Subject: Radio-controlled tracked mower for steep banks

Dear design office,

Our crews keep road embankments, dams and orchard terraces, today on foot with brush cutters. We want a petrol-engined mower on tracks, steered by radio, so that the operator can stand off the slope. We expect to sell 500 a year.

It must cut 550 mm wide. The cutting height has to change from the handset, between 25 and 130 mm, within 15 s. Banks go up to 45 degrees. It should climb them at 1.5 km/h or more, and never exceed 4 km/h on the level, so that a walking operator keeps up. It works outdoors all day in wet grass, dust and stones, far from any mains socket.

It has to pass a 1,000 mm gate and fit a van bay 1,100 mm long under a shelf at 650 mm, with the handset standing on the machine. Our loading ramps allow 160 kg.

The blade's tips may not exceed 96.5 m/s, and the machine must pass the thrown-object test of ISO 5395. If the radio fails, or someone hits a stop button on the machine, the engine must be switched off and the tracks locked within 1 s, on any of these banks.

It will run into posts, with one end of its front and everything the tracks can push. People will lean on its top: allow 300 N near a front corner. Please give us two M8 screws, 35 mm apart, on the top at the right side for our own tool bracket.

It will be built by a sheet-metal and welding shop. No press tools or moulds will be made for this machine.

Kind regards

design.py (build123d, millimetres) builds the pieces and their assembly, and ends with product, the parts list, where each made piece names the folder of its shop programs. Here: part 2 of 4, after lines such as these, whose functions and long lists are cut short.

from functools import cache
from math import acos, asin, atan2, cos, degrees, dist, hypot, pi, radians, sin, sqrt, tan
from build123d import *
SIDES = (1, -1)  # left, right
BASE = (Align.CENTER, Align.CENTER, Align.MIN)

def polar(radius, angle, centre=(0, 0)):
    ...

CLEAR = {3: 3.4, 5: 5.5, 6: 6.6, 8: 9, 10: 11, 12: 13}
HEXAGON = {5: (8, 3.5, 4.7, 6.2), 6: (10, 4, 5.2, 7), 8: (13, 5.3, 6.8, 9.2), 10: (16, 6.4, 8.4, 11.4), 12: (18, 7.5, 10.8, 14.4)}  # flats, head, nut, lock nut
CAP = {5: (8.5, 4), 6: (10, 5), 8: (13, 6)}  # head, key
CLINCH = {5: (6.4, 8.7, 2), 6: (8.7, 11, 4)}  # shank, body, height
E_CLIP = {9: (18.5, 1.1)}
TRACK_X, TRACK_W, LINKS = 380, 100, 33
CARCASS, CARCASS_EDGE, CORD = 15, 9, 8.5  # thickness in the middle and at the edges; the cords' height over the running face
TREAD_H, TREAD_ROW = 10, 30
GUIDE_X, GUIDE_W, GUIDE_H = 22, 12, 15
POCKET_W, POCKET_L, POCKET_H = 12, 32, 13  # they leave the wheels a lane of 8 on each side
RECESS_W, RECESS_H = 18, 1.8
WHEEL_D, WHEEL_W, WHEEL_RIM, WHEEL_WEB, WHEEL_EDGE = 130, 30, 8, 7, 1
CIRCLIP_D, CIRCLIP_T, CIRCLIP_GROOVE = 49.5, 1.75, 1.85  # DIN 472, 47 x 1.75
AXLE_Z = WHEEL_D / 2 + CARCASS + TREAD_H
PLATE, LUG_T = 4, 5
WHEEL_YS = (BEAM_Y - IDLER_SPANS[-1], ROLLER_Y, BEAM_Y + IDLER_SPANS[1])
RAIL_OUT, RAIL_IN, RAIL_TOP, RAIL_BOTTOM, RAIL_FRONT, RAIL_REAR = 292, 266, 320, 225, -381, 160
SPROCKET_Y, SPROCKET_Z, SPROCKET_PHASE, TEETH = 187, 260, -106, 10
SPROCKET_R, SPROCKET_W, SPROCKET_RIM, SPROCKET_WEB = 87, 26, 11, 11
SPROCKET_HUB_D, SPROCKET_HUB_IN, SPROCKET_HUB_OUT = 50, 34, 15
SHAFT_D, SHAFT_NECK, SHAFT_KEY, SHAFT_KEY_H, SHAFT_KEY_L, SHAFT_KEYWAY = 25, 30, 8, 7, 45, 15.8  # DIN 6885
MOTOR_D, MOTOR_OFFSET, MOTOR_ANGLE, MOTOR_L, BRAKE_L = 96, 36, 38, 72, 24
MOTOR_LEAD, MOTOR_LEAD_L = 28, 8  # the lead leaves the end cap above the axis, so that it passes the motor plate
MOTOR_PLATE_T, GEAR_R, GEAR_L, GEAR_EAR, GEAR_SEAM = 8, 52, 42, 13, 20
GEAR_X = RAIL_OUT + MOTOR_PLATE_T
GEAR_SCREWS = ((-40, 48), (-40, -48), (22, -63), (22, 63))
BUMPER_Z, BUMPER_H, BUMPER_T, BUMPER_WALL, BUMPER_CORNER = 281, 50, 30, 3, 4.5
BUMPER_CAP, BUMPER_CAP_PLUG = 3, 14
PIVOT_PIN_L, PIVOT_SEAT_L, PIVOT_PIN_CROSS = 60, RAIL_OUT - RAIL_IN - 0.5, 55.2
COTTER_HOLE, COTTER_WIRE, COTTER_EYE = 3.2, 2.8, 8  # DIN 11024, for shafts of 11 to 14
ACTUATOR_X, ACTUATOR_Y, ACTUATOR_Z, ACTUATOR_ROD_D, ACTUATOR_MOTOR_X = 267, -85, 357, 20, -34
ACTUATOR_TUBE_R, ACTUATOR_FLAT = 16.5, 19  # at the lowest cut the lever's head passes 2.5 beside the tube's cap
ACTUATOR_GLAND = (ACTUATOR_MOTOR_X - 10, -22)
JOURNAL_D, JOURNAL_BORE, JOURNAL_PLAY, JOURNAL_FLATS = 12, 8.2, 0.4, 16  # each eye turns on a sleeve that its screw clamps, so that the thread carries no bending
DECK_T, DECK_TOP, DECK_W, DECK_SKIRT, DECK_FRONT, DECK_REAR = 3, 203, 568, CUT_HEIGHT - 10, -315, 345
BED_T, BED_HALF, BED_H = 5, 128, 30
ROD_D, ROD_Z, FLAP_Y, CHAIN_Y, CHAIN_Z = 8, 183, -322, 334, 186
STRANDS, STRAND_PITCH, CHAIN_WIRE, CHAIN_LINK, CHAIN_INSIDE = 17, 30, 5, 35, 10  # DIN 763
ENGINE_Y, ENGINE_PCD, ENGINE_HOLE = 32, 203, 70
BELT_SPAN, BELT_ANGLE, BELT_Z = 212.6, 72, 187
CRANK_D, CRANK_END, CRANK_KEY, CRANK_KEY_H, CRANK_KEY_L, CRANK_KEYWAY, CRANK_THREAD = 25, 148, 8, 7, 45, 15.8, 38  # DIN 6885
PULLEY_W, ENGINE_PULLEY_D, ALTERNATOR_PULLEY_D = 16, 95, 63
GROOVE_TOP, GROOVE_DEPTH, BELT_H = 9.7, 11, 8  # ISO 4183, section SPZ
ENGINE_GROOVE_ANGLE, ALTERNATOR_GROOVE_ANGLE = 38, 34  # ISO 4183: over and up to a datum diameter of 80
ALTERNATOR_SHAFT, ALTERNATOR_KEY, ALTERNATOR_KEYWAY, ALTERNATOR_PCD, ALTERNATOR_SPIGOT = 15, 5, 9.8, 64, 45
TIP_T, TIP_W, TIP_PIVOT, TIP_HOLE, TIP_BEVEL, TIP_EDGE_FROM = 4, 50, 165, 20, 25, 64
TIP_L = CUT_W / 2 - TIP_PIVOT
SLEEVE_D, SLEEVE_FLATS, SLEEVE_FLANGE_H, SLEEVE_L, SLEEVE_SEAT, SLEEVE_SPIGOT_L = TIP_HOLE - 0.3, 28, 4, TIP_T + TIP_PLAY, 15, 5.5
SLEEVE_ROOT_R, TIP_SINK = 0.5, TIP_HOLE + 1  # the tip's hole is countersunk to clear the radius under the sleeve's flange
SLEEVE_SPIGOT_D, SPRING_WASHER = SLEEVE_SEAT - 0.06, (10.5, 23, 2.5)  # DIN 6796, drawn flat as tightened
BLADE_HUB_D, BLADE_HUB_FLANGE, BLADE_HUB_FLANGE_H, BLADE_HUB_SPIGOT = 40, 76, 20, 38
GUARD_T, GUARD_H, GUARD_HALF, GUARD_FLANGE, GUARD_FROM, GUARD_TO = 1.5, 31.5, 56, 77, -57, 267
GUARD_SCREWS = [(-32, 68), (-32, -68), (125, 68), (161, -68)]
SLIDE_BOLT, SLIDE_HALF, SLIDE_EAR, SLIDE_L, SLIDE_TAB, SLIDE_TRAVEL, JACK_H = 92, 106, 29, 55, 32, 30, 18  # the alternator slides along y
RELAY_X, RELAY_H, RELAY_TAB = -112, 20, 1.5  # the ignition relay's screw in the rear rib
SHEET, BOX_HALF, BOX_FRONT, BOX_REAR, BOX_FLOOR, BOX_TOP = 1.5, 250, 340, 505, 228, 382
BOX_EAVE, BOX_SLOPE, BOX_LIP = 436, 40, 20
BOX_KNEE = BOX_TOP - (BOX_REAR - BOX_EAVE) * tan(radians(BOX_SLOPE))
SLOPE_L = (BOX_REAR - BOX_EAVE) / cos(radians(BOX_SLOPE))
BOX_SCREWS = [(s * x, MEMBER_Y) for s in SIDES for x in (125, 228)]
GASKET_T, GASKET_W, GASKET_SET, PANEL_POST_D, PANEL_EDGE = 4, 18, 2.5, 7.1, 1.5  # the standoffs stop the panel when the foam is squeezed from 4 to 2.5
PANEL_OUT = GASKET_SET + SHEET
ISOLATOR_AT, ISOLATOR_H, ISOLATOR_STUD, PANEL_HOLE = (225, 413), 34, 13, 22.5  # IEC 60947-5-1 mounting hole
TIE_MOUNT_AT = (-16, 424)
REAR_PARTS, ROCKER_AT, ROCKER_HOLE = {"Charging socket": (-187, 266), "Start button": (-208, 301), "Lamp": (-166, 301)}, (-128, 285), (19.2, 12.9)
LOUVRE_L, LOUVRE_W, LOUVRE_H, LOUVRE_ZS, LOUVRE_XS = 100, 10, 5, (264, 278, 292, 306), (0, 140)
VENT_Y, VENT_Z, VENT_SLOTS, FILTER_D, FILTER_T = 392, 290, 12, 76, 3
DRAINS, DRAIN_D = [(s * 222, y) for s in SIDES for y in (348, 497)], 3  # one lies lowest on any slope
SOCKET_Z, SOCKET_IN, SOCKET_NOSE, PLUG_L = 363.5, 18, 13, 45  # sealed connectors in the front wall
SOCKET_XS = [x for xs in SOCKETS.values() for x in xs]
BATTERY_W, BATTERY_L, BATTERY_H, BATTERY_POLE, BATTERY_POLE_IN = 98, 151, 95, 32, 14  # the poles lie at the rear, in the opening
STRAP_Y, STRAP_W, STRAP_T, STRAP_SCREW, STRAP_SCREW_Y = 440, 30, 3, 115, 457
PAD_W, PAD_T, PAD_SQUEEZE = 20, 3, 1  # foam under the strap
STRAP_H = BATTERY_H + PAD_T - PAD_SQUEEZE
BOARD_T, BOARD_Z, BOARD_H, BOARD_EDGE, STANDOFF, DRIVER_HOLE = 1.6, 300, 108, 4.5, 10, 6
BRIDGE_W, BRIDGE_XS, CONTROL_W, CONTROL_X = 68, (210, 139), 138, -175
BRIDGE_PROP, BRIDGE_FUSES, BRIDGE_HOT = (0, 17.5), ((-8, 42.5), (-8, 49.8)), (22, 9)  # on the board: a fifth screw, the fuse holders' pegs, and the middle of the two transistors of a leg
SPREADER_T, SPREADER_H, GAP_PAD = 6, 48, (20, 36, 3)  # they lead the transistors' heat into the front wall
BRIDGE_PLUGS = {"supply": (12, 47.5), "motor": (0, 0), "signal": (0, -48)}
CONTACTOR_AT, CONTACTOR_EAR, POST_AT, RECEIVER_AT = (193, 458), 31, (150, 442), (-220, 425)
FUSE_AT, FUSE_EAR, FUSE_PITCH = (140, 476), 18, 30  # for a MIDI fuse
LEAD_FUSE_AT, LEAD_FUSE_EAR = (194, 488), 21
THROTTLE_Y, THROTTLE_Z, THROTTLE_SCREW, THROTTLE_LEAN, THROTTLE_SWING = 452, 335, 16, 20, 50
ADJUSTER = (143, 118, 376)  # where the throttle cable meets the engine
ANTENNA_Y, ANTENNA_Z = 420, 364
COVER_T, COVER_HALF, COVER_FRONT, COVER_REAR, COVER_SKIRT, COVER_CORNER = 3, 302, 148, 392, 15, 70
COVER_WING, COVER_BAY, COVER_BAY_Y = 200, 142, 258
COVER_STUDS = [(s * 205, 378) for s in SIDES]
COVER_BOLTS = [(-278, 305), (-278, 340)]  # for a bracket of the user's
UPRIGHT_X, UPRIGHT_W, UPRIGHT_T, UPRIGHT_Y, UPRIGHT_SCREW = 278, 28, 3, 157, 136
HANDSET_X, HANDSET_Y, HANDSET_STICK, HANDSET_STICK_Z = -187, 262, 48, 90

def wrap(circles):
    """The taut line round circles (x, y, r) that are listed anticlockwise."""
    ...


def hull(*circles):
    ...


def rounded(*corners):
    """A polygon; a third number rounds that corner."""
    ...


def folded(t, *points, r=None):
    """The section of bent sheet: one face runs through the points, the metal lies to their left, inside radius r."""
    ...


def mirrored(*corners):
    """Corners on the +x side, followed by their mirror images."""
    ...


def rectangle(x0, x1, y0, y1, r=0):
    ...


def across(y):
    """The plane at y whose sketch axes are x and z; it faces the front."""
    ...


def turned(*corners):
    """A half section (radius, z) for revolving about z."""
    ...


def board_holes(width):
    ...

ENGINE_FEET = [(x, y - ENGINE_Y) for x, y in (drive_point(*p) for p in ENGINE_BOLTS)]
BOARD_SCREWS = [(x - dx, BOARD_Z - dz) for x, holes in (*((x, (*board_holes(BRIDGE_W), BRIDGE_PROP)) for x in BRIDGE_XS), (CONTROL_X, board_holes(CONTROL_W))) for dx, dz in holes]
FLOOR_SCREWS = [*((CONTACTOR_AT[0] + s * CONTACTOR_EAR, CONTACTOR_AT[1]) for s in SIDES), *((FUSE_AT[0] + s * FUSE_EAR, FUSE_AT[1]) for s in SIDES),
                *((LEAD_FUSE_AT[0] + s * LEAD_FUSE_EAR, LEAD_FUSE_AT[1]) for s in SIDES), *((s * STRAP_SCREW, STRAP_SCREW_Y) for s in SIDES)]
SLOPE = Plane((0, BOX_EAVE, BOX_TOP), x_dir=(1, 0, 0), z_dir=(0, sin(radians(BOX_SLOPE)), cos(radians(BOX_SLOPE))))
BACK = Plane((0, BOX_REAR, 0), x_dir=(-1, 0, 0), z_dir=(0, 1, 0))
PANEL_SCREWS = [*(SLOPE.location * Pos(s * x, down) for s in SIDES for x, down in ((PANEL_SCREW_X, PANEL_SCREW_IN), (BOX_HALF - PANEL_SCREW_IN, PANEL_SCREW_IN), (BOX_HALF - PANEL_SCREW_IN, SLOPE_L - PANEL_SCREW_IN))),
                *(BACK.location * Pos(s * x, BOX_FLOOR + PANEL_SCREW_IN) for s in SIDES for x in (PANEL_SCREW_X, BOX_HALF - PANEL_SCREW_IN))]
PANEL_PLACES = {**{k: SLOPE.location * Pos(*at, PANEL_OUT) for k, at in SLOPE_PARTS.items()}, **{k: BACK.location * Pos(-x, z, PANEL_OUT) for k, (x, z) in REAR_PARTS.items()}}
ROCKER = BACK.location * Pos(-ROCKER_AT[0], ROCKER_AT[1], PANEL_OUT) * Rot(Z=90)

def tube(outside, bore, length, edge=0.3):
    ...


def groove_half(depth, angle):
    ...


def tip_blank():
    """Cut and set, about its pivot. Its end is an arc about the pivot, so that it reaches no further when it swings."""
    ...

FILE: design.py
@cache
def make_blade_tip():
    """Both long edges are ground, so that it cuts on after it has been swung."""
    half, run = TIP_W / 2, TIP_T / tan(radians(TIP_BEVEL))
    with BuildPart() as tip:
        add(tip_blank())
        chamfer(tip.edges().filter_by(GeomType.CIRCLE).filter_by(lambda edge: edge.is_closed).sort_by(Axis.Z)[0], (TIP_SINK - TIP_HOLE) / 2)
        for s in SIDES:
            extrude(Plane.YZ.offset(TIP_EDGE_FROM) * rounded((s * half, 0), (s * half, TIP_T), (s * (half - run), TIP_T)), TIP_L, dir=(1, 0, 0), mode=Mode.SUBTRACT)
    return tip.part


@cache
def make_tip_sleeve():
    """A shouldered nut: the tip swings on its hardened journal, and its spigot carries the pull into the carrier."""
    r = SLEEVE_SPIGOT_D / 2
    with BuildPart() as sleeve:
        with BuildSketch(Plane.XY.offset(-SLEEVE_L)):
            RegularPolygon(SLEEVE_FLATS / 2, 6, major_radius=False)
        extrude(amount=-SLEEVE_FLANGE_H)
        revolve(turned((0, -SLEEVE_L), (SLEEVE_D / 2, -SLEEVE_L), (SLEEVE_D / 2, 0), (r, 0), (r, SLEEVE_SPIGOT_L - 0.5), (r - 0.5, SLEEVE_SPIGOT_L), (0, SLEEVE_SPIGOT_L)))
        fillet(sleeve.edges().filter_by(GeomType.CIRCLE).group_by(Axis.Z)[0], SLEEVE_ROOT_R)
        Hole(5)  # M10
    return sleeve.part


@cache
def make_belt_guard():
    """A tray under the deck, along u."""
    t, start, end = GUARD_T, GUARD_FROM + 2 * GUARD_T + 1, GUARD_TO - 2 * GUARD_T - 1
    with BuildPart() as guard:
        extrude(Plane.YZ.offset(start) * folded(t, *mirrored((GUARD_FLANGE, 0), (GUARD_HALF, 0), (GUARD_HALF, t - GUARD_H))), end - start, dir=(1, 0, 0))
        extrude(Plane.XZ * folded(t, (GUARD_FROM, -1), (GUARD_FROM, -GUARD_H), (GUARD_TO, -GUARD_H), (GUARD_TO, -1)), GUARD_HALF - t - 1, both=True)
        Hole(BLADE_HUB_FLANGE / 2 + 2.5)
        with Locations(*GUARD_SCREWS):
            Hole(7 / 2)
    return guard.part


@cache
def make_alternator_plate():
    """The jack screw pushes on its tab."""
    front = 2 * PLATE + 1 - SLIDE_L
    with BuildPart() as plate:
        with BuildSketch():
            add(rounded(*mirrored((48, front), (SLIDE_HALF, -SLIDE_EAR, 10), (SLIDE_HALF, SLIDE_EAR, 10), (36, SLIDE_L, 12))))
            Circle(ALTERNATOR_SPIGOT / 2 + 0.2, mode=Mode.SUBTRACT)
            with PolarLocations(ALTERNATOR_PCD / 2, 4, 45):
                Circle(CLEAR[6] / 2, mode=Mode.SUBTRACT)
            with GridLocations(2 * SLIDE_BOLT, 0, 2, 1):
                SlotCenterToCenter(SLIDE_TRAVEL, CLEAR[8], rotation=90, mode=Mode.SUBTRACT)
        extrude(amount=PLATE)
        extrude(Plane.YZ * folded(PLATE, (-SLIDE_L, SLIDE_TAB), (-SLIDE_L, 0), (front + 1, 0)), 20, both=True)
    return plate.part


# Electrical box and cover

@cache
def make_box_shell():
    """Roof, front and floor; its two lips and the ends' flanges make a flat frame for the gasket."""
    section = folded(SHEET, polar(BOX_LIP, -BOX_SLOPE, (BOX_EAVE, BOX_TOP)), (BOX_EAVE, BOX_TOP), (BOX_FRONT, BOX_TOP), (BOX_FRONT, BOX_FLOOR), (BOX_REAR, BOX_FLOOR), (BOX_REAR, BOX_FLOOR + BOX_LIP))
    with BuildPart() as shell:
        extrude(Plane.YZ * section, BOX_HALF - BOX_LIP, both=True)
        extrude(Plane.YZ * folded(SHEET, (BOX_EAVE - 1.1, BOX_TOP), (BOX_FRONT, BOX_TOP), (BOX_FRONT, BOX_FLOOR), (BOX_REAR - 2 * SHEET, BOX_FLOOR)), BOX_HALF - SHEET, both=True)
        with Locations((0, BOX_REAR - 2 * SHEET, BOX_FLOOR)), GridLocations(2 * BOX_HALF - BOX_LIP - SHEET, 0, 2, 1):
            Box(BOX_LIP - 3 * SHEET, 2 * SHEET, SHEET, align=BASE)  # the floor reaches the ends' flanges
        with BuildSketch(Plane.XY.offset(BOX_TOP)):
            with Locations(*COVER_STUDS):
                Circle(CLEAR[6] / 2)
            with Locations(TIE_MOUNT_AT):
                Circle(CLEAR[5] / 2)
            with Locations(ISOLATOR_AT):
                Circle(PANEL_HOLE / 2)
        extrude(amount=-SHEET, mode=Mode.SUBTRACT)
        with BuildSketch(Plane.XY.offset(BOX_FLOOR)):
            with Locations(*BOX_SCREWS):
                Circle(CLINCH[6][0] / 2)
            with Locations(*FLOOR_SCREWS, POST_AT):
                Circle(CLINCH[5][0] / 2)
            with Locations(*DRAINS):
                Circle(DRAIN_D / 2)
        extrude(amount=SHEET, mode=Mode.SUBTRACT)
        with BuildSketch(across(BOX_FRONT)):
            with Locations(*((x, SOCKET_Z) for x in SOCKET_XS)):
                Circle(PANEL_HOLE / 2)
            with Locations(*BOARD_SCREWS):
                Circle(4.2 / 2)
        extrude(amount=-SHEET, mode=Mode.SUBTRACT)
        with Locations(*PANEL_SCREWS):
            Hole(PANEL_POST_D / 2, SHEET)
    return shell.part


def box_end(s, holes):
    """The end on side s, with a flange turned inward along the slope and one along the back."""
    fold, inside = 2 * SHEET, s * (BOX_HALF - SHEET / 2)
    short = fold * tan(radians(90 - BOX_SLOPE) / 2)
    eave, knee = SLOPE.from_local_coords((0, 0, -fold)), (BOX_REAR - fold, BOX_KNEE - short)
    flange = folded(SHEET, *[(s * x, z) for x, z in ((BOX_HALF, -fold - 1), (BOX_HALF, 0), (BOX_HALF - BOX_LIP, 0))][::s])
    with BuildPart(mode=Mode.PRIVATE) as end:
        with BuildSketch(Plane.YZ.offset(inside)):
            add(rounded((BOX_FRONT, BOX_FLOOR, 3), (knee[0], BOX_FLOOR), knee, (eave.Y - (BOX_TOP - eave.Z) / tan(radians(BOX_SLOPE)), BOX_TOP), (BOX_FRONT, BOX_TOP, 3)))
            with Locations((VENT_Y, VENT_Z)), PolarLocations(22, VENT_SLOTS):
                SlotOverall(20, 4, mode=Mode.SUBTRACT)
            for y, z, d in holes:
                with Locations((y, z)):
                    Circle(d / 2, mode=Mode.SUBTRACT)
        extrude(amount=SHEET / 2, both=True)
        extrude(SLOPE.location * across(0).location * flange, SLOPE_L - short - 0.2, dir=SLOPE.y_dir)
        extrude(Plane((0, BOX_REAR, BOX_FLOOR)) * flange, knee[1] - 0.2 - BOX_FLOOR, dir=(0, 0, 1))
        with Locations(*PANEL_SCREWS):
            Hole(PANEL_POST_D / 2, SHEET)
        # A driver reaches the boards' outer screws through the flanges, under the gasket
        (x, low), (_, high) = sorted(at for at in BOARD_SCREWS if s * at[0] > BOX_HALF - BOX_LIP)
        with Locations(BACK * Pos(-x, low)):
            Hole(DRIVER_HOLE / 2, SHEET)
        with BuildSketch(SLOPE):
            with Locations((x, (BOX_TOP - high) / sin(radians(BOX_SLOPE)) - 1)):
                SlotOverall(2 * DRIVER_HOLE, DRIVER_HOLE, rotation=90)
        extrude(amount=-SHEET, mode=Mode.SUBTRACT)
    return end.part


@cache
def make_box_end_left():
    return box_end(1, [(THROTTLE_Y + s * THROTTLE_SCREW, THROTTLE_Z, CLEAR[5]) for s in SIDES])


@cache
def make_box_end_right():
    return box_end(-1, [(ANTENNA_Y, ANTENNA_Z, 6.5)])


def louvre(drop):
    """The hood's skin, or with drop the room under it; it opens toward -y."""
    l, w, h = LOUVRE_L / 2, LOUVRE_W / 2, LOUVRE_H
    return Solid.make_loft([Pos(Z=z - drop) * rectangle(-a, a, -w, b).outer_wire() for z, a, b in ((0, l, w), (h, l - h, 0.01 - w))], ruled=True)


def panel_line(off, short=0):
    """In y and z, down the slope and the back at that distance from the lips."""
    top = SLOPE.from_local_coords((0, PANEL_EDGE + short, off))
    return (top.Y, top.Z), (BOX_REAR + off, BOX_KNEE + off * tan(radians(90 - BOX_SLOPE) / 2)), (BOX_REAR + off, BOX_FLOOR + PANEL_EDGE + short)


@cache
def make_panel():
    with BuildPart() as panel:
        extrude(Plane.YZ * folded(SHEET, *panel_line(GASKET_SET)), BOX_HALF, both=True)
        with Locations(*(place * Pos(Z=PANEL_OUT) for place in PANEL_SCREWS)):
            Hole(CLEAR[5] / 2, SHEET)
        with Locations(*PANEL_PLACES.values()):
            Hole(PANEL_HOLE / 2, SHEET)
        with Locations(ROCKER):
            Box(*ROCKER_HOLE, 2 * SHEET, mode=Mode.SUBTRACT)
        with Locations(*(BACK * Pos(-x, z, PANEL_OUT) for x in LOUVRE_XS for z in LOUVRE_ZS)):
            add(louvre(0))
            add(louvre(SHEET), mode=Mode.SUBTRACT)
    return panel.part


@cache
def make_battery_strap():
    """It lies well ahead of the poles; its feet reach back to where a driver gets at them."""
    half, back = BATTERY_W + 0.2, STRAP_SCREW_Y - STRAP_Y
    with BuildPart() as strap:
        extrude(Plane.XZ * folded(STRAP_T, *mirrored((-STRAP_SCREW - 9, 0), (-half, 0), (-half, STRAP_H))), STRAP_W / 2, both=True)
        with BuildSketch():
            with Locations((0, back)), GridLocations(2 * STRAP_SCREW, 0, 2, 1):
                RectangleRounded(18, 18, 4)
        extrude(amount=STRAP_T)
        with Locations((0, back)), GridLocations(2 * STRAP_SCREW, 0, 2, 1):
            Hole(3)
    return strap.part


@cache
def make_heat_spreader():
    """It lies on the front wall behind both bridges, with room for the motor plugs' pins and the middle standoffs."""
    apart = BRIDGE_XS[0] - BRIDGE_XS[1]
    with BuildPart() as spreader:
        with BuildSketch():
            RectangleRounded(apart + BRIDGE_W, SPREADER_H, 3)
            with GridLocations(apart, 0, 2, 1):
                with Locations((0, BRIDGE_PLUGS["motor"][1] - BRIDGE_HOT[1])):
                    RectangleRounded(18, 11, 3, mode=Mode.SUBTRACT)
                with Locations((0, BRIDGE_PROP[1] - BRIDGE_HOT[1])):
                    Circle(3, mode=Mode.SUBTRACT)
        extrude(amount=SPREADER_T)
    return spreader.part


@cache
def make_cover():
    t, side, front = COVER_T, COVER_HALF - 2 * COVER_T - 1, COVER_FRONT + 2 * COVER_T + 1
    with BuildPart() as cover:
        with BuildSketch():
            add(rounded(*mirrored((side, COVER_REAR, COVER_CORNER), (side, front), (COVER_BAY + 10, front, COVER_WING - COVER_BAY - 10), (COVER_BAY + 10, front + 62, 10), (COVER_BAY, front + 72, 10), (COVER_BAY, COVER_BAY_Y, 14))))
        extrude(amount=t)
        for s in SIDES:
            skirt = ((COVER_HALF - 8, 0), (COVER_HALF - t, 0), (COVER_HALF - t, t - COVER_SKIRT))
            extrude(across(front) * folded(t, *[(s * x, z) for x, z in skirt][::s]), COVER_REAR - COVER_CORNER - front, dir=(0, 1, 0))
            extrude(Plane.YZ.offset(s * COVER_WING) * folded(t, (COVER_FRONT + t, t - COVER_SKIRT), (COVER_FRONT + t, 0), (COVER_FRONT + 8, 0)), side - COVER_WING, dir=(s, 0, 0))
        with Locations(*COVER_STUDS):
            Hole(5 / 2)
        with Locations(*((*at, t) for at in COVER_BOLTS)):
            Hole(CLEAR[8] / 2, t)
    return cover.part


@cache
def make_upright():
    rise = BOX_TOP - RAIL_TOP - UPRIGHT_T
    with BuildPart() as upright:
        extrude(Plane.YZ * folded(UPRIGHT_T, (UPRIGHT_SCREW - 12, 0), (UPRIGHT_Y, 0), (UPRIGHT_Y, rise), (UPRIGHT_Y + 24, rise)), UPRIGHT_W / 2, both=True)
        with Locations((0, UPRIGHT_SCREW)):
            Hole(7 / 2)
    return upright.part


def bare_board(width, *holes):
    """holes are (place, diameter), beside those in the corners."""
    with BuildPart(mode=Mode.PRIVATE) as board:
        with BuildSketch():
            Rectangle(width, BOARD_H)
            for (x, y), d in (*((at, 3.2) for at in board_holes(width)), *holes):
                with Locations((x, -y)):
                    Circle(d / 2, mode=Mode.SUBTRACT)
        extrude(amount=BOARD_T)
    return board.part


@cache
def make_bridge_board():
    return bare_board(BRIDGE_W, (BRIDGE_PROP, 3.2), *((at, 2.4) for at in BRIDGE_FUSES))


@cache
def make_control_board():
    return bare_board(CONTROL_W)


# Bought units

TRACK_WHEELS = [(WHEEL_YS[0], AXLE_Z, WHEEL_D / 2), (WHEEL_YS[2], AXLE_Z, WHEEL_D / 2), (SPROCKET_Y, SPROCKET_Z, SPROCKET_R)]


def track_line(out):
    return wrap([(y, z, r + out) for y, z, r in TRACK_WHEELS])


def track_places(shift):
    """A plane for each link on the running face: x across the track, y along it, z outward. With no shift, one lies on a sprocket tooth."""
    line = track_line(CORD)
    start = line.param_at_point(Vector(*polar(SPROCKET_R + CORD, SPROCKET_PHASE + 180, (SPROCKET_Y, SPROCKET_Z))))
    for k in range(LINKS):
        f = (start + (k + shift) / LINKS) % 1
        p, way = line.position_at(f), line.tangent_at(f)
        yield Plane((0, p.X, p.Y), x_dir=(1, 0, 0), z_dir=(0, way.Y, -way.X)).offset(-CORD)


@cache
def make_track():
    """Two staggered rows of T-shaped lugs outside; guide teeth and pockets for the sprocket inside."""
    tee = rounded(*mirrored((7.5, -18), (7.5, -2), (19, 0), (19, 13)))
    tee_top = rounded(*mirrored((4.5, -13), (4.5, 1), (17, 3), (17, 9.5)))
    lug = Solid.make_loft([Pos(Z=CARCASS - 2.5) * tee.outer_wire(), Pos(Z=CARCASS + TREAD_H) * tee_top.outer_wire()], ruled=True)
    guide = Solid.make_loft([Pos(Z=z) * rectangle(-GUIDE_W / 2, GUIDE_W / 2, -a, a).outer_wire() for z, a in ((2, 13), (-GUIDE_H, 5))], ruled=True)
    recess = Solid.extrude(rectangle(-RECESS_W / 2, RECESS_W / 2, -POCKET_L / 2, POCKET_L / 2), (0, 0, 3)) - [Solid.extrude(Rot(Z=28 * s) * rectangle(-1, 1, -20, 20), (0, 0, 1)) for s in SIDES]
    with BuildPart() as track:
        for inside, half in ((0, GUIDE_X + GUIDE_W / 2 + 2), (CARCASS - CARCASS_EDGE, TRACK_W / 2)):
            extrude(Plane.YZ * Face(track_line(CARCASS), [track_line(inside)]), half, both=True)
        add([p * Pos(s * TREAD_ROW, 0) * Rot(Z=90 + 90 * s) * lug for s in SIDES for p in track_places(0.12 + s / 4)])  # so placed, no lug dips below the floor where the track bends up
        add([p * Pos(s * GUIDE_X, 0) * guide for s in SIDES for p in track_places(0.5)])
        with Locations(*track_places(0)):
            with Locations((0, 0, -3)):
                Box(POCKET_W, POCKET_L, POCKET_H + 3 - 0.7, align=BASE, mode=Mode.SUBTRACT)
            with Locations((0, 0, CARCASS - RECESS_H)):
                add(recess, mode=Mode.SUBTRACT)
    return track.part


NOSE_L = TRACK_X - SPROCKET_HUB_IN - GEAR_X - 3


@cache
def make_gear_case():
    """z is the output shaft, from the mounting face outward; x points at the motor."""
    with BuildPart() as case:
        extrude(hull((0, 0, GEAR_R), (MOTOR_OFFSET, 0, GEAR_R)), GEAR_L)
        fillet(case.edges().group_by(Axis.Z)[-1], 8)
        with BuildSketch():
            for u, v in GEAR_SCREWS:
                add(hull((u, v, 9), (max(u, 0), 0, 20)))
        extrude(amount=GEAR_EAR)
        extrude([Pos(Z=GEAR_SEAM) * Face(hull((0, 0, GEAR_R + 1), (MOTOR_OFFSET, 0, GEAR_R + 1)).outer_wire(), [hull((0, 0, GEAR_R - 1), (MOTOR_OFFSET, 0, GEAR_R - 1)).outer_wire()])], 1, mode=Mode.SUBTRACT)
        with BuildSketch(Plane.XY.offset(GEAR_SEAM + 1)):
            for x, start in ((MOTOR_OFFSET, -75), (0, 105)):
                with Locations((x, 0)), PolarLocations(GEAR_R, 6, start, 180):
                    Rectangle(3, 3)
        extrude(amount=GEAR_L - GEAR_SEAM - 9)
        Cylinder(24, NOSE_L, align=BASE)
        with Locations(*GEAR_SCREWS):
            Hole(CLEAR[8] / 2)
        with Locations((0, 0, NOSE_L)):
            Hole(SHAFT_NECK / 2 + 0.05, 38)
    return case.part


@cache
def make_track_motor():
    with BuildPart() as motor:
        with BuildSketch():
            Circle(MOTOR_D / 2)
            with PolarLocations(MOTOR_D / 2, 16):
                Rectangle(3, 4, mode=Mode.SUBTRACT)
        extrude(amount=MOTOR_L)
    return motor.part


@cache
def make_motor_brake():
    with BuildPart() as brake:
        Cylinder(MOTOR_D / 2, BRAKE_L, align=BASE)
        chamfer(brake.edges().sort_by(Axis.Z)[-1], 3)
        with Locations((0, 0, BRAKE_L)):
            with Locations((0, MOTOR_LEAD)):
                Cylinder(8, MOTOR_LEAD_L, align=BASE)
            with GridLocations(60, 0, 2, 1):
                Cylinder(4.25, 3, align=BASE)  # these screws free the brake for towing
    return brake.part


def key_seat(d, key, height, depth, z, length):
    """A parallel key's place on the +x side of a shaft along z."""
    return Solid.extrude(Plane((d / 2 - depth, 0, z), x_dir=(0, 0, 1), z_dir=(1, 0, 0)) * hull((key / 2 - length / 2, 0, key / 2), (length / 2 - key / 2, 0, key / 2)), (height, 0, 0))


def parallel_key(*seat):
    with BuildPart(mode=Mode.PRIVATE) as key:
        add(key_seat(*seat))
    return key.part


SHAFT_SEAT = (SHAFT_D, SHAFT_KEY, SHAFT_KEY_H, 4, (SPROCKET_HUB_OUT - 1 - SPROCKET_HUB_IN) / 2, SHAFT_KEY_L)
CRANK_SEAT = (CRANK_D, CRANK_KEY, CRANK_KEY_H, 4, CRANK_END + 1.2 + CRANK_KEY_L / 2 - DECK_TOP, CRANK_KEY_L)
ALTERNATOR_SEAT = (ALTERNATOR_SHAFT, ALTERNATOR_KEY, ALTERNATOR_KEY, 3, 0.5, 14)
STUD_END = SPROCKET_HUB_OUT + 20


@cache
def make_output_shaft():
    with BuildPart() as shaft:
        revolve(turned((0, -74), (SHAFT_NECK / 2, -74), (SHAFT_NECK / 2, -SPROCKET_HUB_IN), (SHAFT_D / 2 - 0.01, -SPROCKET_HUB_IN), (SHAFT_D / 2 - 0.01, SPROCKET_HUB_OUT - 1), (6, SPROCKET_HUB_OUT - 1), (6, STUD_END - 1), (5, STUD_END), (0, STUD_END)))
        add(key_seat(*SHAFT_SEAT), mode=Mode.SUBTRACT)
    return shaft.part


def actuator_section(out=0, motor=False):
    """The tube: round toward the motor and flat on the outside, where its limit switches lie. The gear housing takes in the motor too."""
    round_side = (0, 0, ACTUATOR_TUBE_R + out)
    flat = [(ACTUATOR_FLAT - 1.5, s * 9, 1.5 + out) for s in (-1, 1)]
    return hull(round_side, *flat, *([round_side, (ACTUATOR_MOTOR_X, 0, 18 + out)] if motor else []))


@cache
def make_actuator():
    """About its rear eye; the rod runs to -y."""
    w = ACTUATOR_ROD_D / 2
    with BuildPart() as case:
        extrude(Plane.YZ * hull((0, 0, 10), (-32, 0, 16)), w, both=True)
        extrude(rounded((-w, -12), (w, -12), (16, -32), (ACTUATOR_MOTOR_X, -32)), 9, both=True)
        extrude(across(-30) * actuator_section(2, True), 24, dir=(0, -1, 0))
        extrude(across(-54) * actuator_section(), 98, dir=(0, -1, 0))
        with Locations(across(-54) * Pos(ACTUATOR_MOTOR_X - 2.5, 0)):
            Cylinder(18, 80, align=BASE)
            Cylinder(6, 83, align=BASE)
            with GridLocations(25, 0, 2, 1):
                Cylinder(2.5, 82, align=BASE)
        with Locations(across(-152)):
            Hole(w + 0.05, 116)
            Hole(w + 3, 6)
        for y in (-42, -53.4):  # the seams of the gear housing
            extrude(across(y) * Face(rectangle(-60, 25, -25, 25).outer_wire(), [actuator_section(1.4, True).outer_wire()]), 0.6, dir=(0, -1, 0), mode=Mode.SUBTRACT)
        with Locations(across(-54)), Locations((-16, 0)), GridLocations(0, 32, 1, 2):
            Cylinder(3, 2.5, align=BASE)
        with Locations(Plane.YZ.offset(ACTUATOR_FLAT)), Locations((-147, 0), (-60, 0)):
            Cylinder(2.5, 1.5, align=BASE)
        with Locations(across(ACTUATOR_GLAND[1]) * Pos(ACTUATOR_GLAND[0], 0)):
            Cylinder(5, 9, align=BASE)
        with Locations(Plane.YZ):
            Hole(JOURNAL_D / 2)
    return case.part


@cache
def make_actuator_wiper():
    with BuildPart() as cap:
        with BuildSketch(across(-152)):
            add(actuator_section())
        extrude(amount=10)
        with Locations(across(-147)):
            Cylinder(ACTUATOR_ROD_D / 2 + 3.02, 5, align=BASE)  # spigot
            Hole(ACTUATOR_ROD_D / 2 + 0.05)
    return cap.part


@cache
def make_actuator_rod():
    """About its eye; it runs back along +y into the case."""
    with BuildPart() as rod:
        with Locations(across(136)):
            Cylinder(ACTUATOR_ROD_D / 2, 149, align=BASE)
        with Locations(across(-13)):
            Hole(6, 5)
        add(Pos(0, 8, 0) * hexagon(7, ACTUATOR_ROD_D / 2 - 1, ACTUATOR_ROD_D / 2 + 5))
        with Locations(Plane.YZ):
            Hole(JOURNAL_D / 2)
    return rod.part


# The engine's parts are built about the crankshaft, with z from the deck's top.

@cache
def make_engine_block():
    with BuildPart() as block:
        with BuildSketch(Plane.XY.offset(BED_T)):
            Circle(56)
            for foot in ENGINE_FEET:
                add(hull((0, 0, 30), (*foot, 13)))
        extrude(amount=21)
        revolve(turned((0, 12), (70, 12), (92, 30), (92, 58), (96, 58), (96, 68), (88, 68), (88, 140, 20), (0, 140)))
        extrude(across(-60) * rectangle(-32, 52, 52, 140, 20), 142, dir=(0, -1, 0))
        with Locations(*((8, -142, z) for z in range(50, 140, 9))):
            Box(118, 110, 3, align=BASE)  # cooling fins
        extrude(across(-150) * rectangle(-52, 70, 126, 160, 6), 52, dir=(0, -1, 0))
        with Locations(across(-202)), Locations((19, 151), (53, 151)):
            Cylinder(6, 5, align=BASE)
        with Locations(Plane.YZ.offset(-80) * Pos(-150, 95)):
            Cylinder(14, 50, align=BASE)  # exhaust port
        extrude(across(-156) * rectangle(-64, -30, 62, 100, 3), 44, dir=(0, -1, 0))
        extrude(Plane.YZ.offset(-76) * rectangle(-200, -150, 58, 96, 10), 12, dir=(1, 0, 0))  # its flange
        with Locations(across(-200) * Pos(-48, 88)), GridLocations(8.5, 0, 3, 1):
            Box(3, 20, 3, align=BASE)  # ribs
        with Locations((-95, 62, 60)):
            Cylinder(27, 56, align=BASE)  # starter motor
        with Locations(Plane.XZ.offset(-80) * Pos(-95, 85)):
            Cylinder(15, 28, align=(Align.CENTER, Align.CENTER, Align.MAX))  # its solenoid
        with Locations(Plane(Plane.XY.origin, z_dir=(0, 0, -1))):
            Hole(15.05, 100)
        with Locations(*(Plane((*foot, BED_T), z_dir=(0, 0, -1)) for foot in ENGINE_FEET)):
            Hole(4, 19)  # M8
    return block.part


@cache
def make_crankshaft():
    shoulder, end = BELT_Z + PULLEY_W / 2 - DECK_TOP, CRANK_END - DECK_TOP
    with BuildPart() as shaft:
        revolve(turned((0, 99), (15, 99), (15, shoulder), (CRANK_D / 2 - 0.01, shoulder), (CRANK_D / 2 - 0.01, end + 1), (CRANK_D / 2 - 1, end), (9.525 / 2, end), (9.525 / 2, end + CRANK_THREAD), (0, end + CRANK_THREAD)))
        add(key_seat(*CRANK_SEAT), mode=Mode.SUBTRACT)
    return shaft.part


SHROUD_PLAN = ((0, 0, 113), (-66, -196, 13), (66, -196, 13))

SHROUD_TOP, STARTER_FEET_R = 222, 99
VALVE_SCREWS = [(28 + a * 36, 102 + b * 33) for a in SIDES for b in SIDES]


@cache
def make_engine_shroud():
    with BuildPart() as shroud:
        extrude(Pos(Z=140) * hull(*SHROUD_PLAN), SHROUD_TOP - 140)
        extrude(Plane.YZ * rounded((-215, 162), (-135, 162, 20), (-105, 140), (120, 140), (120, SHROUD_TOP), (-100, SHROUD_TOP, 200), (-215, 190)), 120, both=True, mode=Mode.INTERSECT)
        fillet([e for e in shroud.edges() if e.bounding_box().min.Z > 185 and hypot(e.center().X, e.center().Y) > 100 and (abs(e.center().X) > 40 or abs(e.center().Y) > 200 or e.center().Y > 0)], 8)
        nose = Plane((0, -100, SHROUD_TOP), x_dir=(1, 0, 0), z_dir=(0, -32, 115))
        for rise, a, b, reach in ((2, 74, 46, -104), (4.5, 58, 32, -92)):
            loft([nose.offset(z) * rounded(*mirrored((b - shrink, reach + shrink, 6), (a - shrink, -6 - shrink, 6))) for z, shrink in ((-6, -4), (rise, 3))], ruled=True)
        for s in SIDES:  # the V-shaped rib
            loft([nose.offset(z) * rounded((s * (3 - a), -76 - a), (s * (43 + a), -16), (s * (39 - a), -12 + a), (-s * 1, -70 + 2 * a)) for z, a in ((4, 1), (6.5, 0))], ruled=True)
        with Locations(*((s * (85 - 2 * k), -82 - 11 * k, SHROUD_TOP) for s in SIDES for k in range(3))):
            Box(17, 4.5, 16, mode=Mode.SUBTRACT)  # the louvres in its shoulders
    return shroud.part


@cache
def make_recoil_starter():
    """A louvred cone on six feet, with the pull handle at its rear."""
    feet = range(-90, 270, 60)
    opening = lambda start, arc, r0, r1, z0, z1: Solid.revolve(Rot(Z=start) * (Plane.XZ * rectangle(r0, r1, z0, z1)), arc, Axis.Z)
    with BuildPart() as starter:
        revolve(turned((0, 44), (70, 44, 4), (93, 6), (97, 5), (97, 0), (89, 0), (67, 40), (62, 40), (62, 0), (0, 0)))
        add([opening(a + 8 + 9 * column, 8, 64, 98, z, z + 6.5) for a in feet for column in range(5) for z in range(7, 39, 8)], mode=Mode.SUBTRACT)
        add([opening(a + 4.5 + 9 * k, 6, 33, 60, 40.5, 45) for a in feet for k in range(6)], mode=Mode.SUBTRACT)
        with PolarLocations(STARTER_FEET_R, 6, -90):
            Cylinder(9, 6.5, align=BASE)
            with Locations((0, 0, 6.5)):
                Cylinder(11, 20, align=BASE, mode=Mode.SUBTRACT)  # room for the screws' heads
        add([Solid.make_cylinder(8, 44, Plane((-58, 58, 18), z_dir=(-30, 36, 22))), Solid.make_cylinder(9, 72, Plane((-116, 89, 20), z_dir=(62, 8, 33)))])
    return starter.part


@cache
def make_fuel_tank():
    with BuildPart() as tank:
        extrude(Pos(Z=120) * rectangle(-136, 136, 46, 138, 26), 82)
        fillet(tank.edges().group_by(Axis.Z)[-1] + tank.edges().group_by(Axis.Z)[0], 10)
        extrude(Pos(Z=185) * rectangle(-135, 135, 70, 137, 25), 27)  # it steps up behind the shroud's shoulders
        fillet(tank.edges().group_by(Axis.Z)[-1], 7)
        with Locations((104, 103, 210)):
            Cylinder(19, 12, align=BASE)
        with BuildSketch(Plane((104, 103, 220))):
            Circle(26)
            with PolarLocations(28, 10):
                Circle(4, mode=Mode.SUBTRACT)
        extrude(amount=22)
        with Locations((0, 0, 140)):
            Cylinder(113, 100, align=BASE, mode=Mode.SUBTRACT)
        Cylinder(98, 140, align=BASE, mode=Mode.SUBTRACT)
    return tank.part


@cache
def make_air_filter():
    plan = lambda out: rounded((85 - out / 3, -208 - out, 12), (164 + out, -208 - out, 42), (164 + out, -76 + out, 22), (108, -76 + out, 8))
    lid = Plane((0, -76, 222), x_dir=(1, 0, 0), z_dir=(0, -0.12, 1))
    with BuildPart() as box:
        extrude(Pos(Z=150) * plan(0), 80)
        split(bisect_by=lid, keep=Keep.BOTTOM)
        fillet(box.faces().sort_by(Axis.Z)[-1].edges(), 7.5)
        extrude(Pos(Z=142) * plan(3), 12)
        with BuildSketch(Plane((130, -147, 209))):
            Circle(17)
            with PolarLocations(19, 6):
                Circle(5, mode=Mode.SUBTRACT)
        extrude(amount=15)
        extrude(Pos(Z=116) * rectangle(90, 122, -176, -140, 8), 28)
    return box.part


@cache
def make_carburettor():
    with BuildPart() as carburettor:
        extrude(Plane.YZ.offset(67) * rectangle(-186, -140, 76, 116, 10), 55, dir=(1, 0, 0))
        with Locations((104, -166, 52)):
            Cylinder(16, 26, align=BASE)
        with Locations(Plane.YZ.offset(70) * Pos(-186, 102)):
            Cylinder(4, 84, align=BASE)
        with Locations(Plane.YZ.offset(122) * Pos(-180, 102)):
            Cylinder(14, 7, align=BASE)  # flange of the air elbow
        with Locations(across(-186) * Pos(112, 86)):
            Cylinder(7, 5, align=BASE)  # fuel tap
    return carburettor.part


@cache
def make_throttle_bracket():
    """The governor plate, with the adjuster of the throttle cable."""
    x, y, z = Vector(ADJUSTER) - (0, ENGINE_Y, DECK_TOP)
    with BuildPart() as bracket:
        extrude(Pos(Z=z - 9) * rounded((112, -40), (x + 6, -40, 6), (x + 6, 36), (x - 6, 36), (x - 6, 14, 6), (114, 14), (114, -10)), 2)
        extrude(across(36) * rectangle(x - 6, x + 6, z - 9, z + 7, 2), 2, dir=(0, -1, 0))
        extrude(Pos(Z=100) * rectangle(116, 118, -30, -14), z - 108)
        extrude(Pos(Z=100) * rectangle(86, 118, -30, -14), 2)
        with Locations(across(y) * Pos(x, z)):
            Cylinder(3.2, 62, align=BASE)
            Cylinder(4, 10, align=BASE)
        add([across(at).location * Pos(x, z) * hexagon(10, 0, 4) for at in (34, 40)])
        with Locations((x - 4, -6, z - 7)):
            Cylinder(4, 11, align=BASE)
        add(make_engine_block(), mode=Mode.SUBTRACT)
    return bracket.part


@cache
def make_muffler():
    with BuildPart() as guard:
        extrude(Pos(Z=44) * rectangle(-153, -80, -224, -100, 14), 106)
        fillet(guard.edges().group_by(Axis.Z)[-1], 12)
        with Locations(*((x, -224, 80) for x in (-132, -117, -102))):
            Box(5, 4, 50, mode=Mode.SUBTRACT)
        with Locations((-143, -214, 140), (-128, -217, 140), (-112, -217, 140), (-137, -171, 146)):
            Cylinder(3, 12, align=BASE, mode=Mode.SUBTRACT)  # vents in its top
        extrude(Pos(Z=118) * Face(rectangle(-155, -78, -226, -98).outer_wire(), [rectangle(-152, -81, -223, -101, 13).outer_wire()]), 1.5, mode=Mode.SUBTRACT)  # the seam of its guard
        extrude(Pos(Z=139) * hull(*((x, y, r + 1) for x, y, r in SHROUD_PLAN)), 20, mode=Mode.SUBTRACT)
    return guard.part


@cache
def make_valve_cover():
    with BuildPart() as cover:
        extrude(across(-202) * Pos(28, 102) * rounded((45, -43, 8), (40, 0, 90), (45, 43, 8), (0, 33, 90), (-45, 43, 8), (-40, 0, 90), (-45, -43, 8), (0, -33, 90)), 5, dir=(0, -1, 0))
        loft([across(y) * rectangle(-8 + a, 64 - a, 70 + a, 130 - a, 18 - a) for y, a in ((-207, 0), (-220, 1), (-223, 4))], ruled=True)
        extrude(across(-223) * rounded((-3, 106, 6), (-3, 75, 13), (30, 75, 10), (59, 85, 6), (59, 125, 13), (44, 125, 5)), 2, dir=(0, -1, 0))  # the slanted boss
        with Locations(across(-207)), Locations(*VALVE_SCREWS):
            Cylinder(6.5, 1.5, align=BASE)
    return cover.part


@cache
def make_engine_screw():
    """The flanged head of one of the engine's own screws and nuts."""
    with BuildPart() as head:
        Cylinder(5.5, 1, align=BASE)
        add(hexagon(8, 0.5, 6))
    return head.part


@cache
def make_plug_cap():
    with BuildPart() as cap:
        with Locations(Plane((-43, -212, 138), z_dir=(18, 0, 40))):
            Cylinder(8, 44)
        with Locations(across(-202) * Pos(-44, 134)):
            Cylinder(5, 10, align=BASE)
    return cap.part


@cache
def make_dipstick():
    with BuildPart() as stick:
        add(Solid.make_cylinder(11, 150, Plane((-98, 14, 48), z_dir=(-40, 0, 142))))
        with BuildSketch(Plane((-136, 14, 183), z_dir=(-40, 0, 142))):
            Circle(20)
            with PolarLocations(21, 12):
                Circle(2.5, mode=Mode.SUBTRACT)
        extrude(amount=14)
        add(make_engine_block(), mode=Mode.SUBTRACT)
    return stick.part


ALTERNATOR_Z = DECK_TOP + PLATE


@cache
def make_alternator():
    with BuildPart() as case:
        revolve(turned((0, -3), (ALTERNATOR_SPIGOT / 2, -3), (ALTERNATOR_SPIGOT / 2, 0), (44, 0), (48, 6), (48, 48), (56, 50), (56, 60), (48, 62), (48, 112, 6), (36, 114), (36, 128, 4), (0, 128)))
        with Locations(Plane((0, 0, -3), z_dir=(0, 0, -1))):
            Hole(10.05, 60)
            with PolarLocations(ALTERNATOR_PCD / 2, 4, 45):
                Hole(3, 17)  # M6
        with Locations((0, 0, 128)), GridLocations(30, 0, 2, 1):
            Cylinder(7, 10, align=BASE)  # the studs under their rubber boots
    return case.part


@cache
def make_alternator_shaft():
    """About the middle of its pulley seat."""
    w = PULLEY_W / 2
    with BuildPart() as shaft:
        revolve(turned((0, 76), (10, 76), (10, w), (ALTERNATOR_SHAFT / 2 - 0.01, w), (ALTERNATOR_SHAFT / 2 - 0.01, 1 - w), (3, 1 - w), (3, 18 - w), (0, 18 - w)))
        add(key_seat(*ALTERNATOR_SEAT), mode=Mode.SUBTRACT)
    return shaft.part


@cache
def make_ignition_relay():
    """About the hole in its bracket; its sealed socket points to +x."""
    with BuildPart() as relay:
        extrude(rounded((-7, -7, 6), (14, -7), (14, 7), (-7, 7, 6)), RELAY_TAB)
        extrude(rectangle(12, 40, -14, 14, 2), 28)
        extrude(Plane.YZ.offset(40) * rectangle(-12, 12, 2, 26, 4), 16, dir=(1, 0, 0))
        Hole(CLEAR[6] / 2)
    return relay.part


@cache
def make_v_belt():
    # Its cogs are left off, and all round it has the section that it takes in the engine's pulley
    top, root = GROOVE_TOP / 2, groove_half(BELT_H, ENGINE_GROOVE_ANGLE)
    line = lambda depth: wrap([(0, 0, ENGINE_PULLEY_D / 2 - depth), (BELT_SPAN, 0, ALTERNATOR_PULLEY_D / 2 - depth)])
    with BuildPart() as belt:
        extrude(Face(line(0)), top, both=True)
        loft([Pos(Z=z) * Face(line(depth)) for z, depth in ((-top, 0), (-root, BELT_H), (root, BELT_H), (top, 0))], ruled=True, mode=Mode.SUBTRACT)
    return belt.part


@cache
def make_chain():
    """Two long links, hanging from the rod."""
    r, bend = CHAIN_WIRE / 2, (CHAIN_INSIDE + CHAIN_WIRE) / 2
    straight = CHAIN_LINK - CHAIN_INSIDE
    with BuildPart() as chain:
        for plane, top in ((Plane.YZ, ROD_D / 2), (Plane.XZ, ROD_D / 2 - CHAIN_LINK - 0.4)):
            path = plane * wrap([(0, top - CHAIN_INSIDE / 2, bend), (0, top - CHAIN_INSIDE / 2 - straight, bend)])
            sweep(Plane(path @ 0, z_dir=path % 0) * Face(Wire.make_circle(r)), path)
    return chain.part


@cache
def make_battery():
    with BuildPart() as battery:
        extrude(rectangle(-BATTERY_W / 2, BATTERY_W / 2, -BATTERY_L / 2, BATTERY_L / 2, 3), BATTERY_H)
        chamfer(battery.edges().group_by(Axis.Z)[0] + battery.edges().group_by(Axis.Z)[-1], 1.5)
        with Locations((0, BATTERY_L / 2 - BATTERY_POLE_IN, BATTERY_H)), GridLocations(2 * BATTERY_POLE, 0, 2, 1):
            Cylinder(4, 6, align=BASE)
    return battery.part


@cache
def make_battery_pad():
    with BuildPart() as pad:
        extrude(rectangle(5 - BATTERY_W, BATTERY_W - 5, -PAD_W / 2, PAD_W / 2), -PAD_T)
    return pad.part


@cache
def make_block(length, width, t):
    """A cut of sheet rubber, foam or gap filler."""
    with BuildPart() as block:
        Box(length, width, t, align=BASE)
    return block.part


@cache
def make_gasket():
    """A die-cut frame, stuck under the panel and drawn at its free thickness."""
    half = BOX_HALF - PANEL_EDGE
    with BuildPart() as gasket:
        extrude(Plane.YZ * folded(GASKET_T, *panel_line(GASKET_SET)[::-1], r=0.2), half, both=True)
        extrude(Plane.YZ * folded(GASKET_T + 2, *panel_line(GASKET_SET + 1, GASKET_W)[::-1], r=0.2), half - GASKET_W, both=True, mode=Mode.SUBTRACT)
        with Locations(*(place * Pos(Z=GASKET_SET) for place in PANEL_SCREWS)):
            Hole(PANEL_POST_D / 2 + 0.5, GASKET_T)
    return gasket.part


@cache
def make_bumper_cap():
    with BuildPart() as cap:
        with BuildSketch():
            RectangleRounded(BUMPER_H, BUMPER_T, BUMPER_CORNER)
        extrude(amount=BUMPER_CAP)
        chamfer(cap.edges().group_by(Axis.Z)[-1], 1)
        with BuildSketch():
            RectangleRounded(BUMPER_H - 2 * BUMPER_WALL, BUMPER_T - 2 * BUMPER_WALL, BUMPER_CORNER - BUMPER_WALL)
            Rectangle(BUMPER_H - 4 * BUMPER_WALL, BUMPER_T - 4 * BUMPER_WALL, mode=Mode.SUBTRACT)
        extrude(amount=-BUMPER_CAP_PLUG)  # its ribs are left off
    return cap.part


@cache
def make_tie_mount():
    """The leads that cross the box are tied up to it, clear of the batteries."""
    with BuildPart() as mount:
        Box(22, 15, 3, align=BASE)
        with GridLocations(19, 0, 2, 1):
            Box(3, 15, 7, align=BASE)
        with Locations((0, 0, 4.2)):
            Box(22, 8, 2, mode=Mode.SUBTRACT)
        Hole(CLEAR[5] / 2)
    return mount.part


@cache
def make_contactor():
    with BuildPart() as contactor:
        extrude(hull((-CONTACTOR_EAR, 0, 7), (CONTACTOR_EAR, 0, 7)), 4)
        Cylinder(22, 48, align=BASE)
        with Locations((0, 0, 48)):
            with GridLocations(24, 0, 2, 1):
                Cylinder(3, 10, align=BASE)
            with GridLocations(0, 28, 1, 2):
                Cylinder(1.5, 6, align=BASE)
        with GridLocations(2 * CONTACTOR_EAR, 0, 2, 1):
            Hole(CLEAR[5] / 2)
    return contactor.part


@cache
def make_fuse_holder():
    with BuildPart() as holder:
        extrude(hull((-FUSE_EAR, 0, 6), (FUSE_EAR, 0, 6)), 4)
        Box(24, FUSE_PITCH + 18, 22, align=BASE)
        with GridLocations(0, FUSE_PITCH, 1, 2):
            Cylinder(2.5, 30, align=BASE)
        with GridLocations(2 * FUSE_EAR, 0, 2, 1):
            Hole(CLEAR[5] / 2)
    return holder.part


@cache
def make_lead_fuse():
    with BuildPart() as holder:
        extrude(hull((-LEAD_FUSE_EAR, 0, 6), (LEAD_FUSE_EAR, 0, 6)), 4)
        Box(30, 12, 22, align=BASE)
        with GridLocations(20, 0, 2, 1):
            Cylinder(2, 30, align=BASE)
        with GridLocations(2 * LEAD_FUSE_EAR, 0, 2, 1):
            Hole(CLEAR[5] / 2)
    return holder.part


@cache
def make_vent_filter():
    with BuildPart() as mat:
        Cylinder(FILTER_D / 2, FILTER_T, align=BASE)
    return mat.part


@cache
def make_earth_post():
    with BuildPart() as post:
        revolve(turned((0, -6), (2.5, -6), (2.5, 0), (8, 0), (8, 20), (3, 20), (3, 32), (0, 32)))
    return post.part


@cache
def make_receiver():
    with BuildPart() as receiver:
        extrude(rectangle(-23, 23, -13, 13, 2), 15)
    return receiver.part


def panel_part(*head, depth=40):
    """A device for a 22 mm hole: its head stands on z = 0, its terminals lie at -depth."""
    with BuildPart(mode=Mode.PRIVATE) as device:
        revolve(turned(*head, (11, 0), (11, -14), (10, -14), (10, 5 - depth), (0, 5 - depth)))
        with Locations((0, 0, -depth)), GridLocations(11, 0, 2, 1):
            Cylinder(2, 5, align=BASE)
    return device.part


@cache
def make_stop_button():
    return panel_part((0, 32), (20, 29, 4), (20, 20), (10, 18), (10, 9), (15, 8), (15, 0))


@cache
def make_start_button():
    return panel_part((0, 10), (11, 10), (11, 12), (14.5, 12, 1.5), (14.5, 0))


@cache
def make_lamp():
    return panel_part((0, 13), (13, 12, 4), (14.5, 0))


@cache
def make_meter():
    return panel_part((0, 8), (17, 8, 2), (17, 0), depth=24)


@cache
def make_charging_socket():
    return panel_part((0, 9), (13, 9, 2), (13, 4), (16, 4), (16, 0), depth=24)


@cache
def make_isolator():
    """It hangs under z = 0 by its threaded bush, with two M8 studs and the tabs of its auxiliary contact."""
    with BuildPart() as isolator:
        revolve(turned((0, 9), (11, 9), (11, 0), (22, 0, 2), (22, -ISOLATOR_H, 3), (0, -ISOLATOR_H)))
        Box(7, 7, 15, align=BASE)
        with Locations((0, 0, 15)):
            Hole(1.5, 7)  # M3
        with Locations((0, 0, -ISOLATOR_H - 16)), GridLocations(0, 2 * ISOLATOR_STUD, 1, 2):
            Cylinder(4, 16, align=BASE)
        with Locations((0, 0, -ISOLATOR_H - 8)), GridLocations(2 * ISOLATOR_STUD, 0, 2, 1):
            Box(0.8, 6.3, 8, align=BASE)
    return isolator.part


@cache
def make_isolator_lever():
    with BuildPart() as lever:
        Cylinder(8, 8, align=BASE)
        extrude(Pos(Z=2) * hull((-16, 0, 3), (16, 0, 3)), 8)
        Box(7.1, 7.1, 5, align=BASE, mode=Mode.SUBTRACT)
        with Locations((0, 0, 10)):
            CounterBoreHole(CLEAR[3] / 2, 3.2, 2)
    return lever.part


@cache
def make_socket():
    """Its flange and seal lie on z = 0, outside the wall. The contacts are left off"""
    with BuildPart() as body:
        revolve(turned((0, -SOCKET_IN), (9, -SOCKET_IN), (9, -8), (11, -8), (11, 0), (14, 0), (14, 3), (10, 3), (10, SOCKET_NOSE), (0, SOCKET_NOSE)))
    return body.part


@cache
def make_plug():
    """Coupling ring, body and cord grip; it bottoms on its socket's nose."""
    with BuildPart() as body:
        revolve(turned((0, SOCKET_NOSE), (10, SOCKET_NOSE), (10, 5), (13, 5), (13, 20), (11, 21), (11, PLUG_L - 10), (7, PLUG_L), (0, PLUG_L)))
    return body.part


@cache
def make_rocker_switch():
    with BuildPart() as switch:
        Box(21, 15, 2, align=BASE)
        extrude(Plane.XZ * rounded((-8.3, 2), (8.3, 2), (8.3, 5), (-8.3, 3)), 5, both=True)
        extrude(rectangle(-9.5, 9.5, -6.35, 6.35), -11)
        for s in SIDES:
            extrude(Plane.XZ * rounded((s * 9.5, -SHEET), (s * 10.1, -SHEET), (s * 9.5, -7)), 2.5, both=True)
        with Locations((0, 0, -17)), GridLocations(7, 0, 2, 1):
            Box(0.8, 4.8, 6, align=BASE)
    return switch.part


@cache
def make_throttle():
    """Its lever swings in a slot in the rim."""
    with BuildPart() as body:
        Cylinder(30, 20, align=BASE)
        fillet(body.edges().sort_by(Axis.Z)[-1], 4)
        with BuildSketch(Plane.XY.offset(11)):
            Circle(8.1)
            for turn in range(0, THROTTLE_SWING + 1, 10):
                with Locations(Rot(Z=90 + THROTTLE_LEAN - turn)):
                    Rectangle(40, 10, align=(Align.MIN, Align.CENTER))
        extrude(amount=4.2, mode=Mode.SUBTRACT)
        with Locations(Plane(Plane.XY.origin, x_dir=(1, 0, 0), z_dir=(0, 0, -1))), GridLocations(2 * THROTTLE_SCREW, 0, 2, 1):
            Hole(2.5, 9.5)  # M5
    return body.part


@cache
def make_throttle_lever():
    with BuildPart() as lever:
        with BuildSketch(Plane.XY.offset(11.1)):
            Circle(8)
            Rectangle(49, 10, align=(Align.MIN, Align.CENTER))
        extrude(amount=4)
        with Locations((49, 0, 3)):
            Cylinder(7.5, 54, align=BASE)
    return lever.part


@cache
def make_antenna_stalk():
    with BuildPart() as stalk:
        revolve(turned((0, -10), (3.175, -10), (3.175, 0), (6, 0), (6, 5), (3.5, 6), (3.5, 60), (0, 60)))
    return stalk.part


@cache
def make_antenna_cap():
    with BuildPart() as cap:
        revolve(turned((0, 60), (6, 60), (12, 80, 8), (7, 89, 4), (0, 89)))
    return cap.part


@cache
def make_handset():
    """It stands on its feet at z = 0, with its face at y = 0."""
    outline = lambda a: rounded(*mirrored((76 - a, 6 + a, 14), (79 - a, 60), (79 - a, 132 - a, 14), (34, 146 - a, 6), (24, 160 - a, 5)))
    with BuildPart() as case:
        loft([across(y) * outline(a) for y, a in ((0, 5), (6, 0), (46, 0), (56, 7))], ruled=True)
        with Locations((0, 28, 0)), GridLocations(116, 0, 2, 1):
            Box(9, 44, 12, align=BASE)
        with BuildLine() as handle:
            FilletPolyline((-44, 40, 136), (-44, 44, 160), (44, 44, 160), (44, 40, 136), radius=8)
        sweep(Plane(handle.line @ 0, z_dir=handle.line % 0) * Face(Wire.make_circle(2)), handle.line)
        for s in SIDES:
            add(Solid.make_cylinder(2, 22, Plane((s * 68, 20, 128), z_dir=(s, 0, 1.5))))
            with Locations(across(0) * Pos(s * HANDSET_STICK, HANDSET_STICK_Z)):
                Cylinder(26.5, 2, align=BASE)
                Cylinder(23.5, 8, mode=Mode.SUBTRACT)
            extrude(across(0) * rounded((s * 49, 6), (s * 80, 6), (s * 80, 62), (s * 60, 52), (s * 49, 52)), 2.5, dir=(0, 1, 0), mode=Mode.SUBTRACT)  # the grips lie lower
            with Locations(across(3.2)), Locations(*((s * 63, z) for z in (20, 29, 38, 47))), Locations(Rot(Z=20 * s)):
                Box(20, 2, 3, align=BASE)
            with Locations(across(0)):
                for at, size in (((s * 33, 56), (16, 4)), ((s * 14, 72), (4, 12))):  # trims
                    with Locations(at):
                        Box(*size, 2, align=BASE)
        with Locations(across(0) * Pos(0, 74)):
            Box(12, 6, 5, align=BASE)  # the eye for the neck strap
            Box(7, 8, 3, align=BASE, mode=Mode.SUBTRACT)
        with Locations(Plane.YZ.offset(77) * Pos(28, 48)):
            Cylinder(3.5, 8, mode=Mode.SUBTRACT)  # charging jack
    return case.part


@cache
def make_handset_gimbal():
    with BuildPart() as gimbal:
        revolve(turned((0, -4), (23.5, -4), (23.5, 0), (9, 1), (2, 5), (2, 16), (4, 16), (4, 26), (0, 26)))
    return gimbal.part


@cache
def make_handset_display():
    with BuildPart() as display:
        extrude(across(0) * rectangle(-46, 46, 12, 47, 3), 1.5, dir=(0, -1, 0))
        extrude(across(-1.5) * rectangle(-29, 29, 15, 44), 1, dir=(0, 1, 0), mode=Mode.SUBTRACT)
        with Locations(across(-1.5) * Pos(0, 29.5)), GridLocations(77, 11, 2, 3):
            Cylinder(4, 1.5, align=BASE)
    return display.part


@cache
def make_handset_plate():
    with BuildPart() as plate:
        extrude(across(0) * rounded(*mirrored((10, 84, 2), (16, 92, 2), (16, 131, 4))), 1.5, dir=(0, -1, 0))
        with Locations(across(-1.5) * Pos(0, 125)), GridLocations(20, 0, 2, 1):
            Cylinder(5, 9, align=BASE)
    return plate.part


@cache
def make_handset_switch():
    with BuildPart() as switch:
        extrude(rounded((-17, -6, 2), (17, -6, 2), (12, 6, 3), (-12, 6, 3)), 1.5)
        Cylinder(2, 14, align=BASE)
    return switch.part


# Standard parts: threads, knurls and the bearings' balls and seals are left off

def hexagon(flats, z0, z1):
    """A hexagon prism with its corners turned off."""
    r, cut = flats / 2, flats * 0.06
    prism = Solid.extrude(Pos(Z=z0) * rounded(*(polar(r / cos(pi / 6), a) for a in range(0, 360, 60))), (0, 0, z1 - z0))
    return prism & Solid.revolve(turned((0, z0), (r - 0.02, z0), (r * 1.17, z0 + cut), (r * 1.17, z1 - cut), (r - 0.02, z1), (0, z1)), 360, Axis.Z)


def shank(d, length):
    return [(d / 2, 0), (d / 2, 0.6 - length), (d / 2 - 0.6, -length), (0, -length)]


def socket(key, top, depth):
    return Solid.extrude(Pos(Z=top) * rounded(*(polar(key / 2 / cos(pi / 6), a) for a in range(0, 360, 60))), (0, 0, -depth))


@cache
def make_hex_bolt(d, length, flats=None, head=None):
    with BuildPart() as bolt:
        add(hexagon(flats or HEXAGON[d][0], 0, head or HEXAGON[d][1]))
        revolve(turned((0, 0), *shank(d, length)))
    return bolt.part


@cache
def make_cap_screw(d, length):
    r = CAP[d][0] / 2
    with BuildPart() as screw:
        revolve(turned((0, d), (r - d / 11, d), (r, d * 0.9), (r, 0), *shank(d, length)))
        add(socket(CAP[d][1], d, d * 0.55), mode=Mode.SUBTRACT)
    return screw.part


@cache
def make_pan_screw(d, length):
    r, head = {3: (2.8, 2.4), 5: (4.75, 3.7)}[d]
    with BuildPart() as screw:
        revolve(turned((0, head), (r * 0.6, head), (r, head * 0.45), (r, 0), *shank(d, length)))
        with Locations((0, 0, head)), PolarLocations(0, 2, 0, 180):
            Box(r, d / 5, head, mode=Mode.SUBTRACT)
    return screw.part


@cache
def make_nut(d, height=None, flats=None):
    with BuildPart() as nut:
        add(hexagon(flats or HEXAGON[d][0], 0, height or HEXAGON[d][2]))
        Hole(d / 2)
    return nut.part


@cache
def make_lock_nut(d):
    flats, _, height, top = HEXAGON[d]
    with BuildPart() as nut:
        add(hexagon(flats, 0, height))
        revolve(turned((0, height), (flats * 0.47, height), (flats * 0.4, top), (0, top)))
        Hole(d / 2)
    return nut.part


@cache
def make_washer(bore, outside, t):
    return tube(outside, bore, t, 0)


@cache
def make_clinch_nut(d):
    neck, body, height = CLINCH[d]
    with BuildPart() as nut:
        revolve(turned((d / 2, -0.9), (neck / 2, -0.9), (neck / 2, 0), (body / 2, 0), (body / 2, height), (d / 2, height)))
    return nut.part


@cache
def make_stud(d, length):
    with BuildPart() as stud:
        revolve(turned((0, 0), (d / 2, 0), (d / 2, length - 0.6), (d / 2 - 0.6, length), (0, length)))
    return stud.part


@cache
def make_e_clip(groove):
    outside, t = E_CLIP[groove]
    with BuildPart() as clip:
        with BuildSketch():
            Circle(outside / 2)
            Circle(groove / 2, mode=Mode.SUBTRACT)
            Rectangle(outside, groove * 0.84, align=(Align.MIN, Align.CENTER), mode=Mode.SUBTRACT)
        extrude(amount=t)
    return clip.part


@cache
def make_circlip():
    with BuildPart() as clip:
        with BuildSketch():
            Circle(CIRCLIP_D / 2)
            Circle(CIRCLIP_D / 2 - 4.4, mode=Mode.SUBTRACT)
            Rectangle(CIRCLIP_D, 12, align=(Align.MIN, Align.CENTER), mode=Mode.SUBTRACT)
        extrude(amount=CIRCLIP_T)
    return clip.part


@cache
def make_spring_cotter():
    """Its straight leg runs along z through the pivot pin; the eye lies toward -x, and the waved leg snaps round the pin's end."""
    r, eye = COTTER_WIRE / 2, (-COTTER_EYE, 18)
    out, leave = PIVOT_PIN_L - PIVOT_PIN_CROSS + r, polar(COTTER_EYE, 225, eye)
    with BuildPart() as cotter:
        with BuildLine(Plane.XZ):
            Line((0, -20), (0, eye[1]))
            CenterArc(eye, COTTER_EYE, 0, 225)
            FilletPolyline(leave, (-out, sum(leave) + out), (-out, -out), (-3, 3 - 2 * out), (-9, -19), radius=3)
        with BuildSketch(Plane.XY.offset(-20)):
            Circle(r)
        sweep()
    return cotter.part
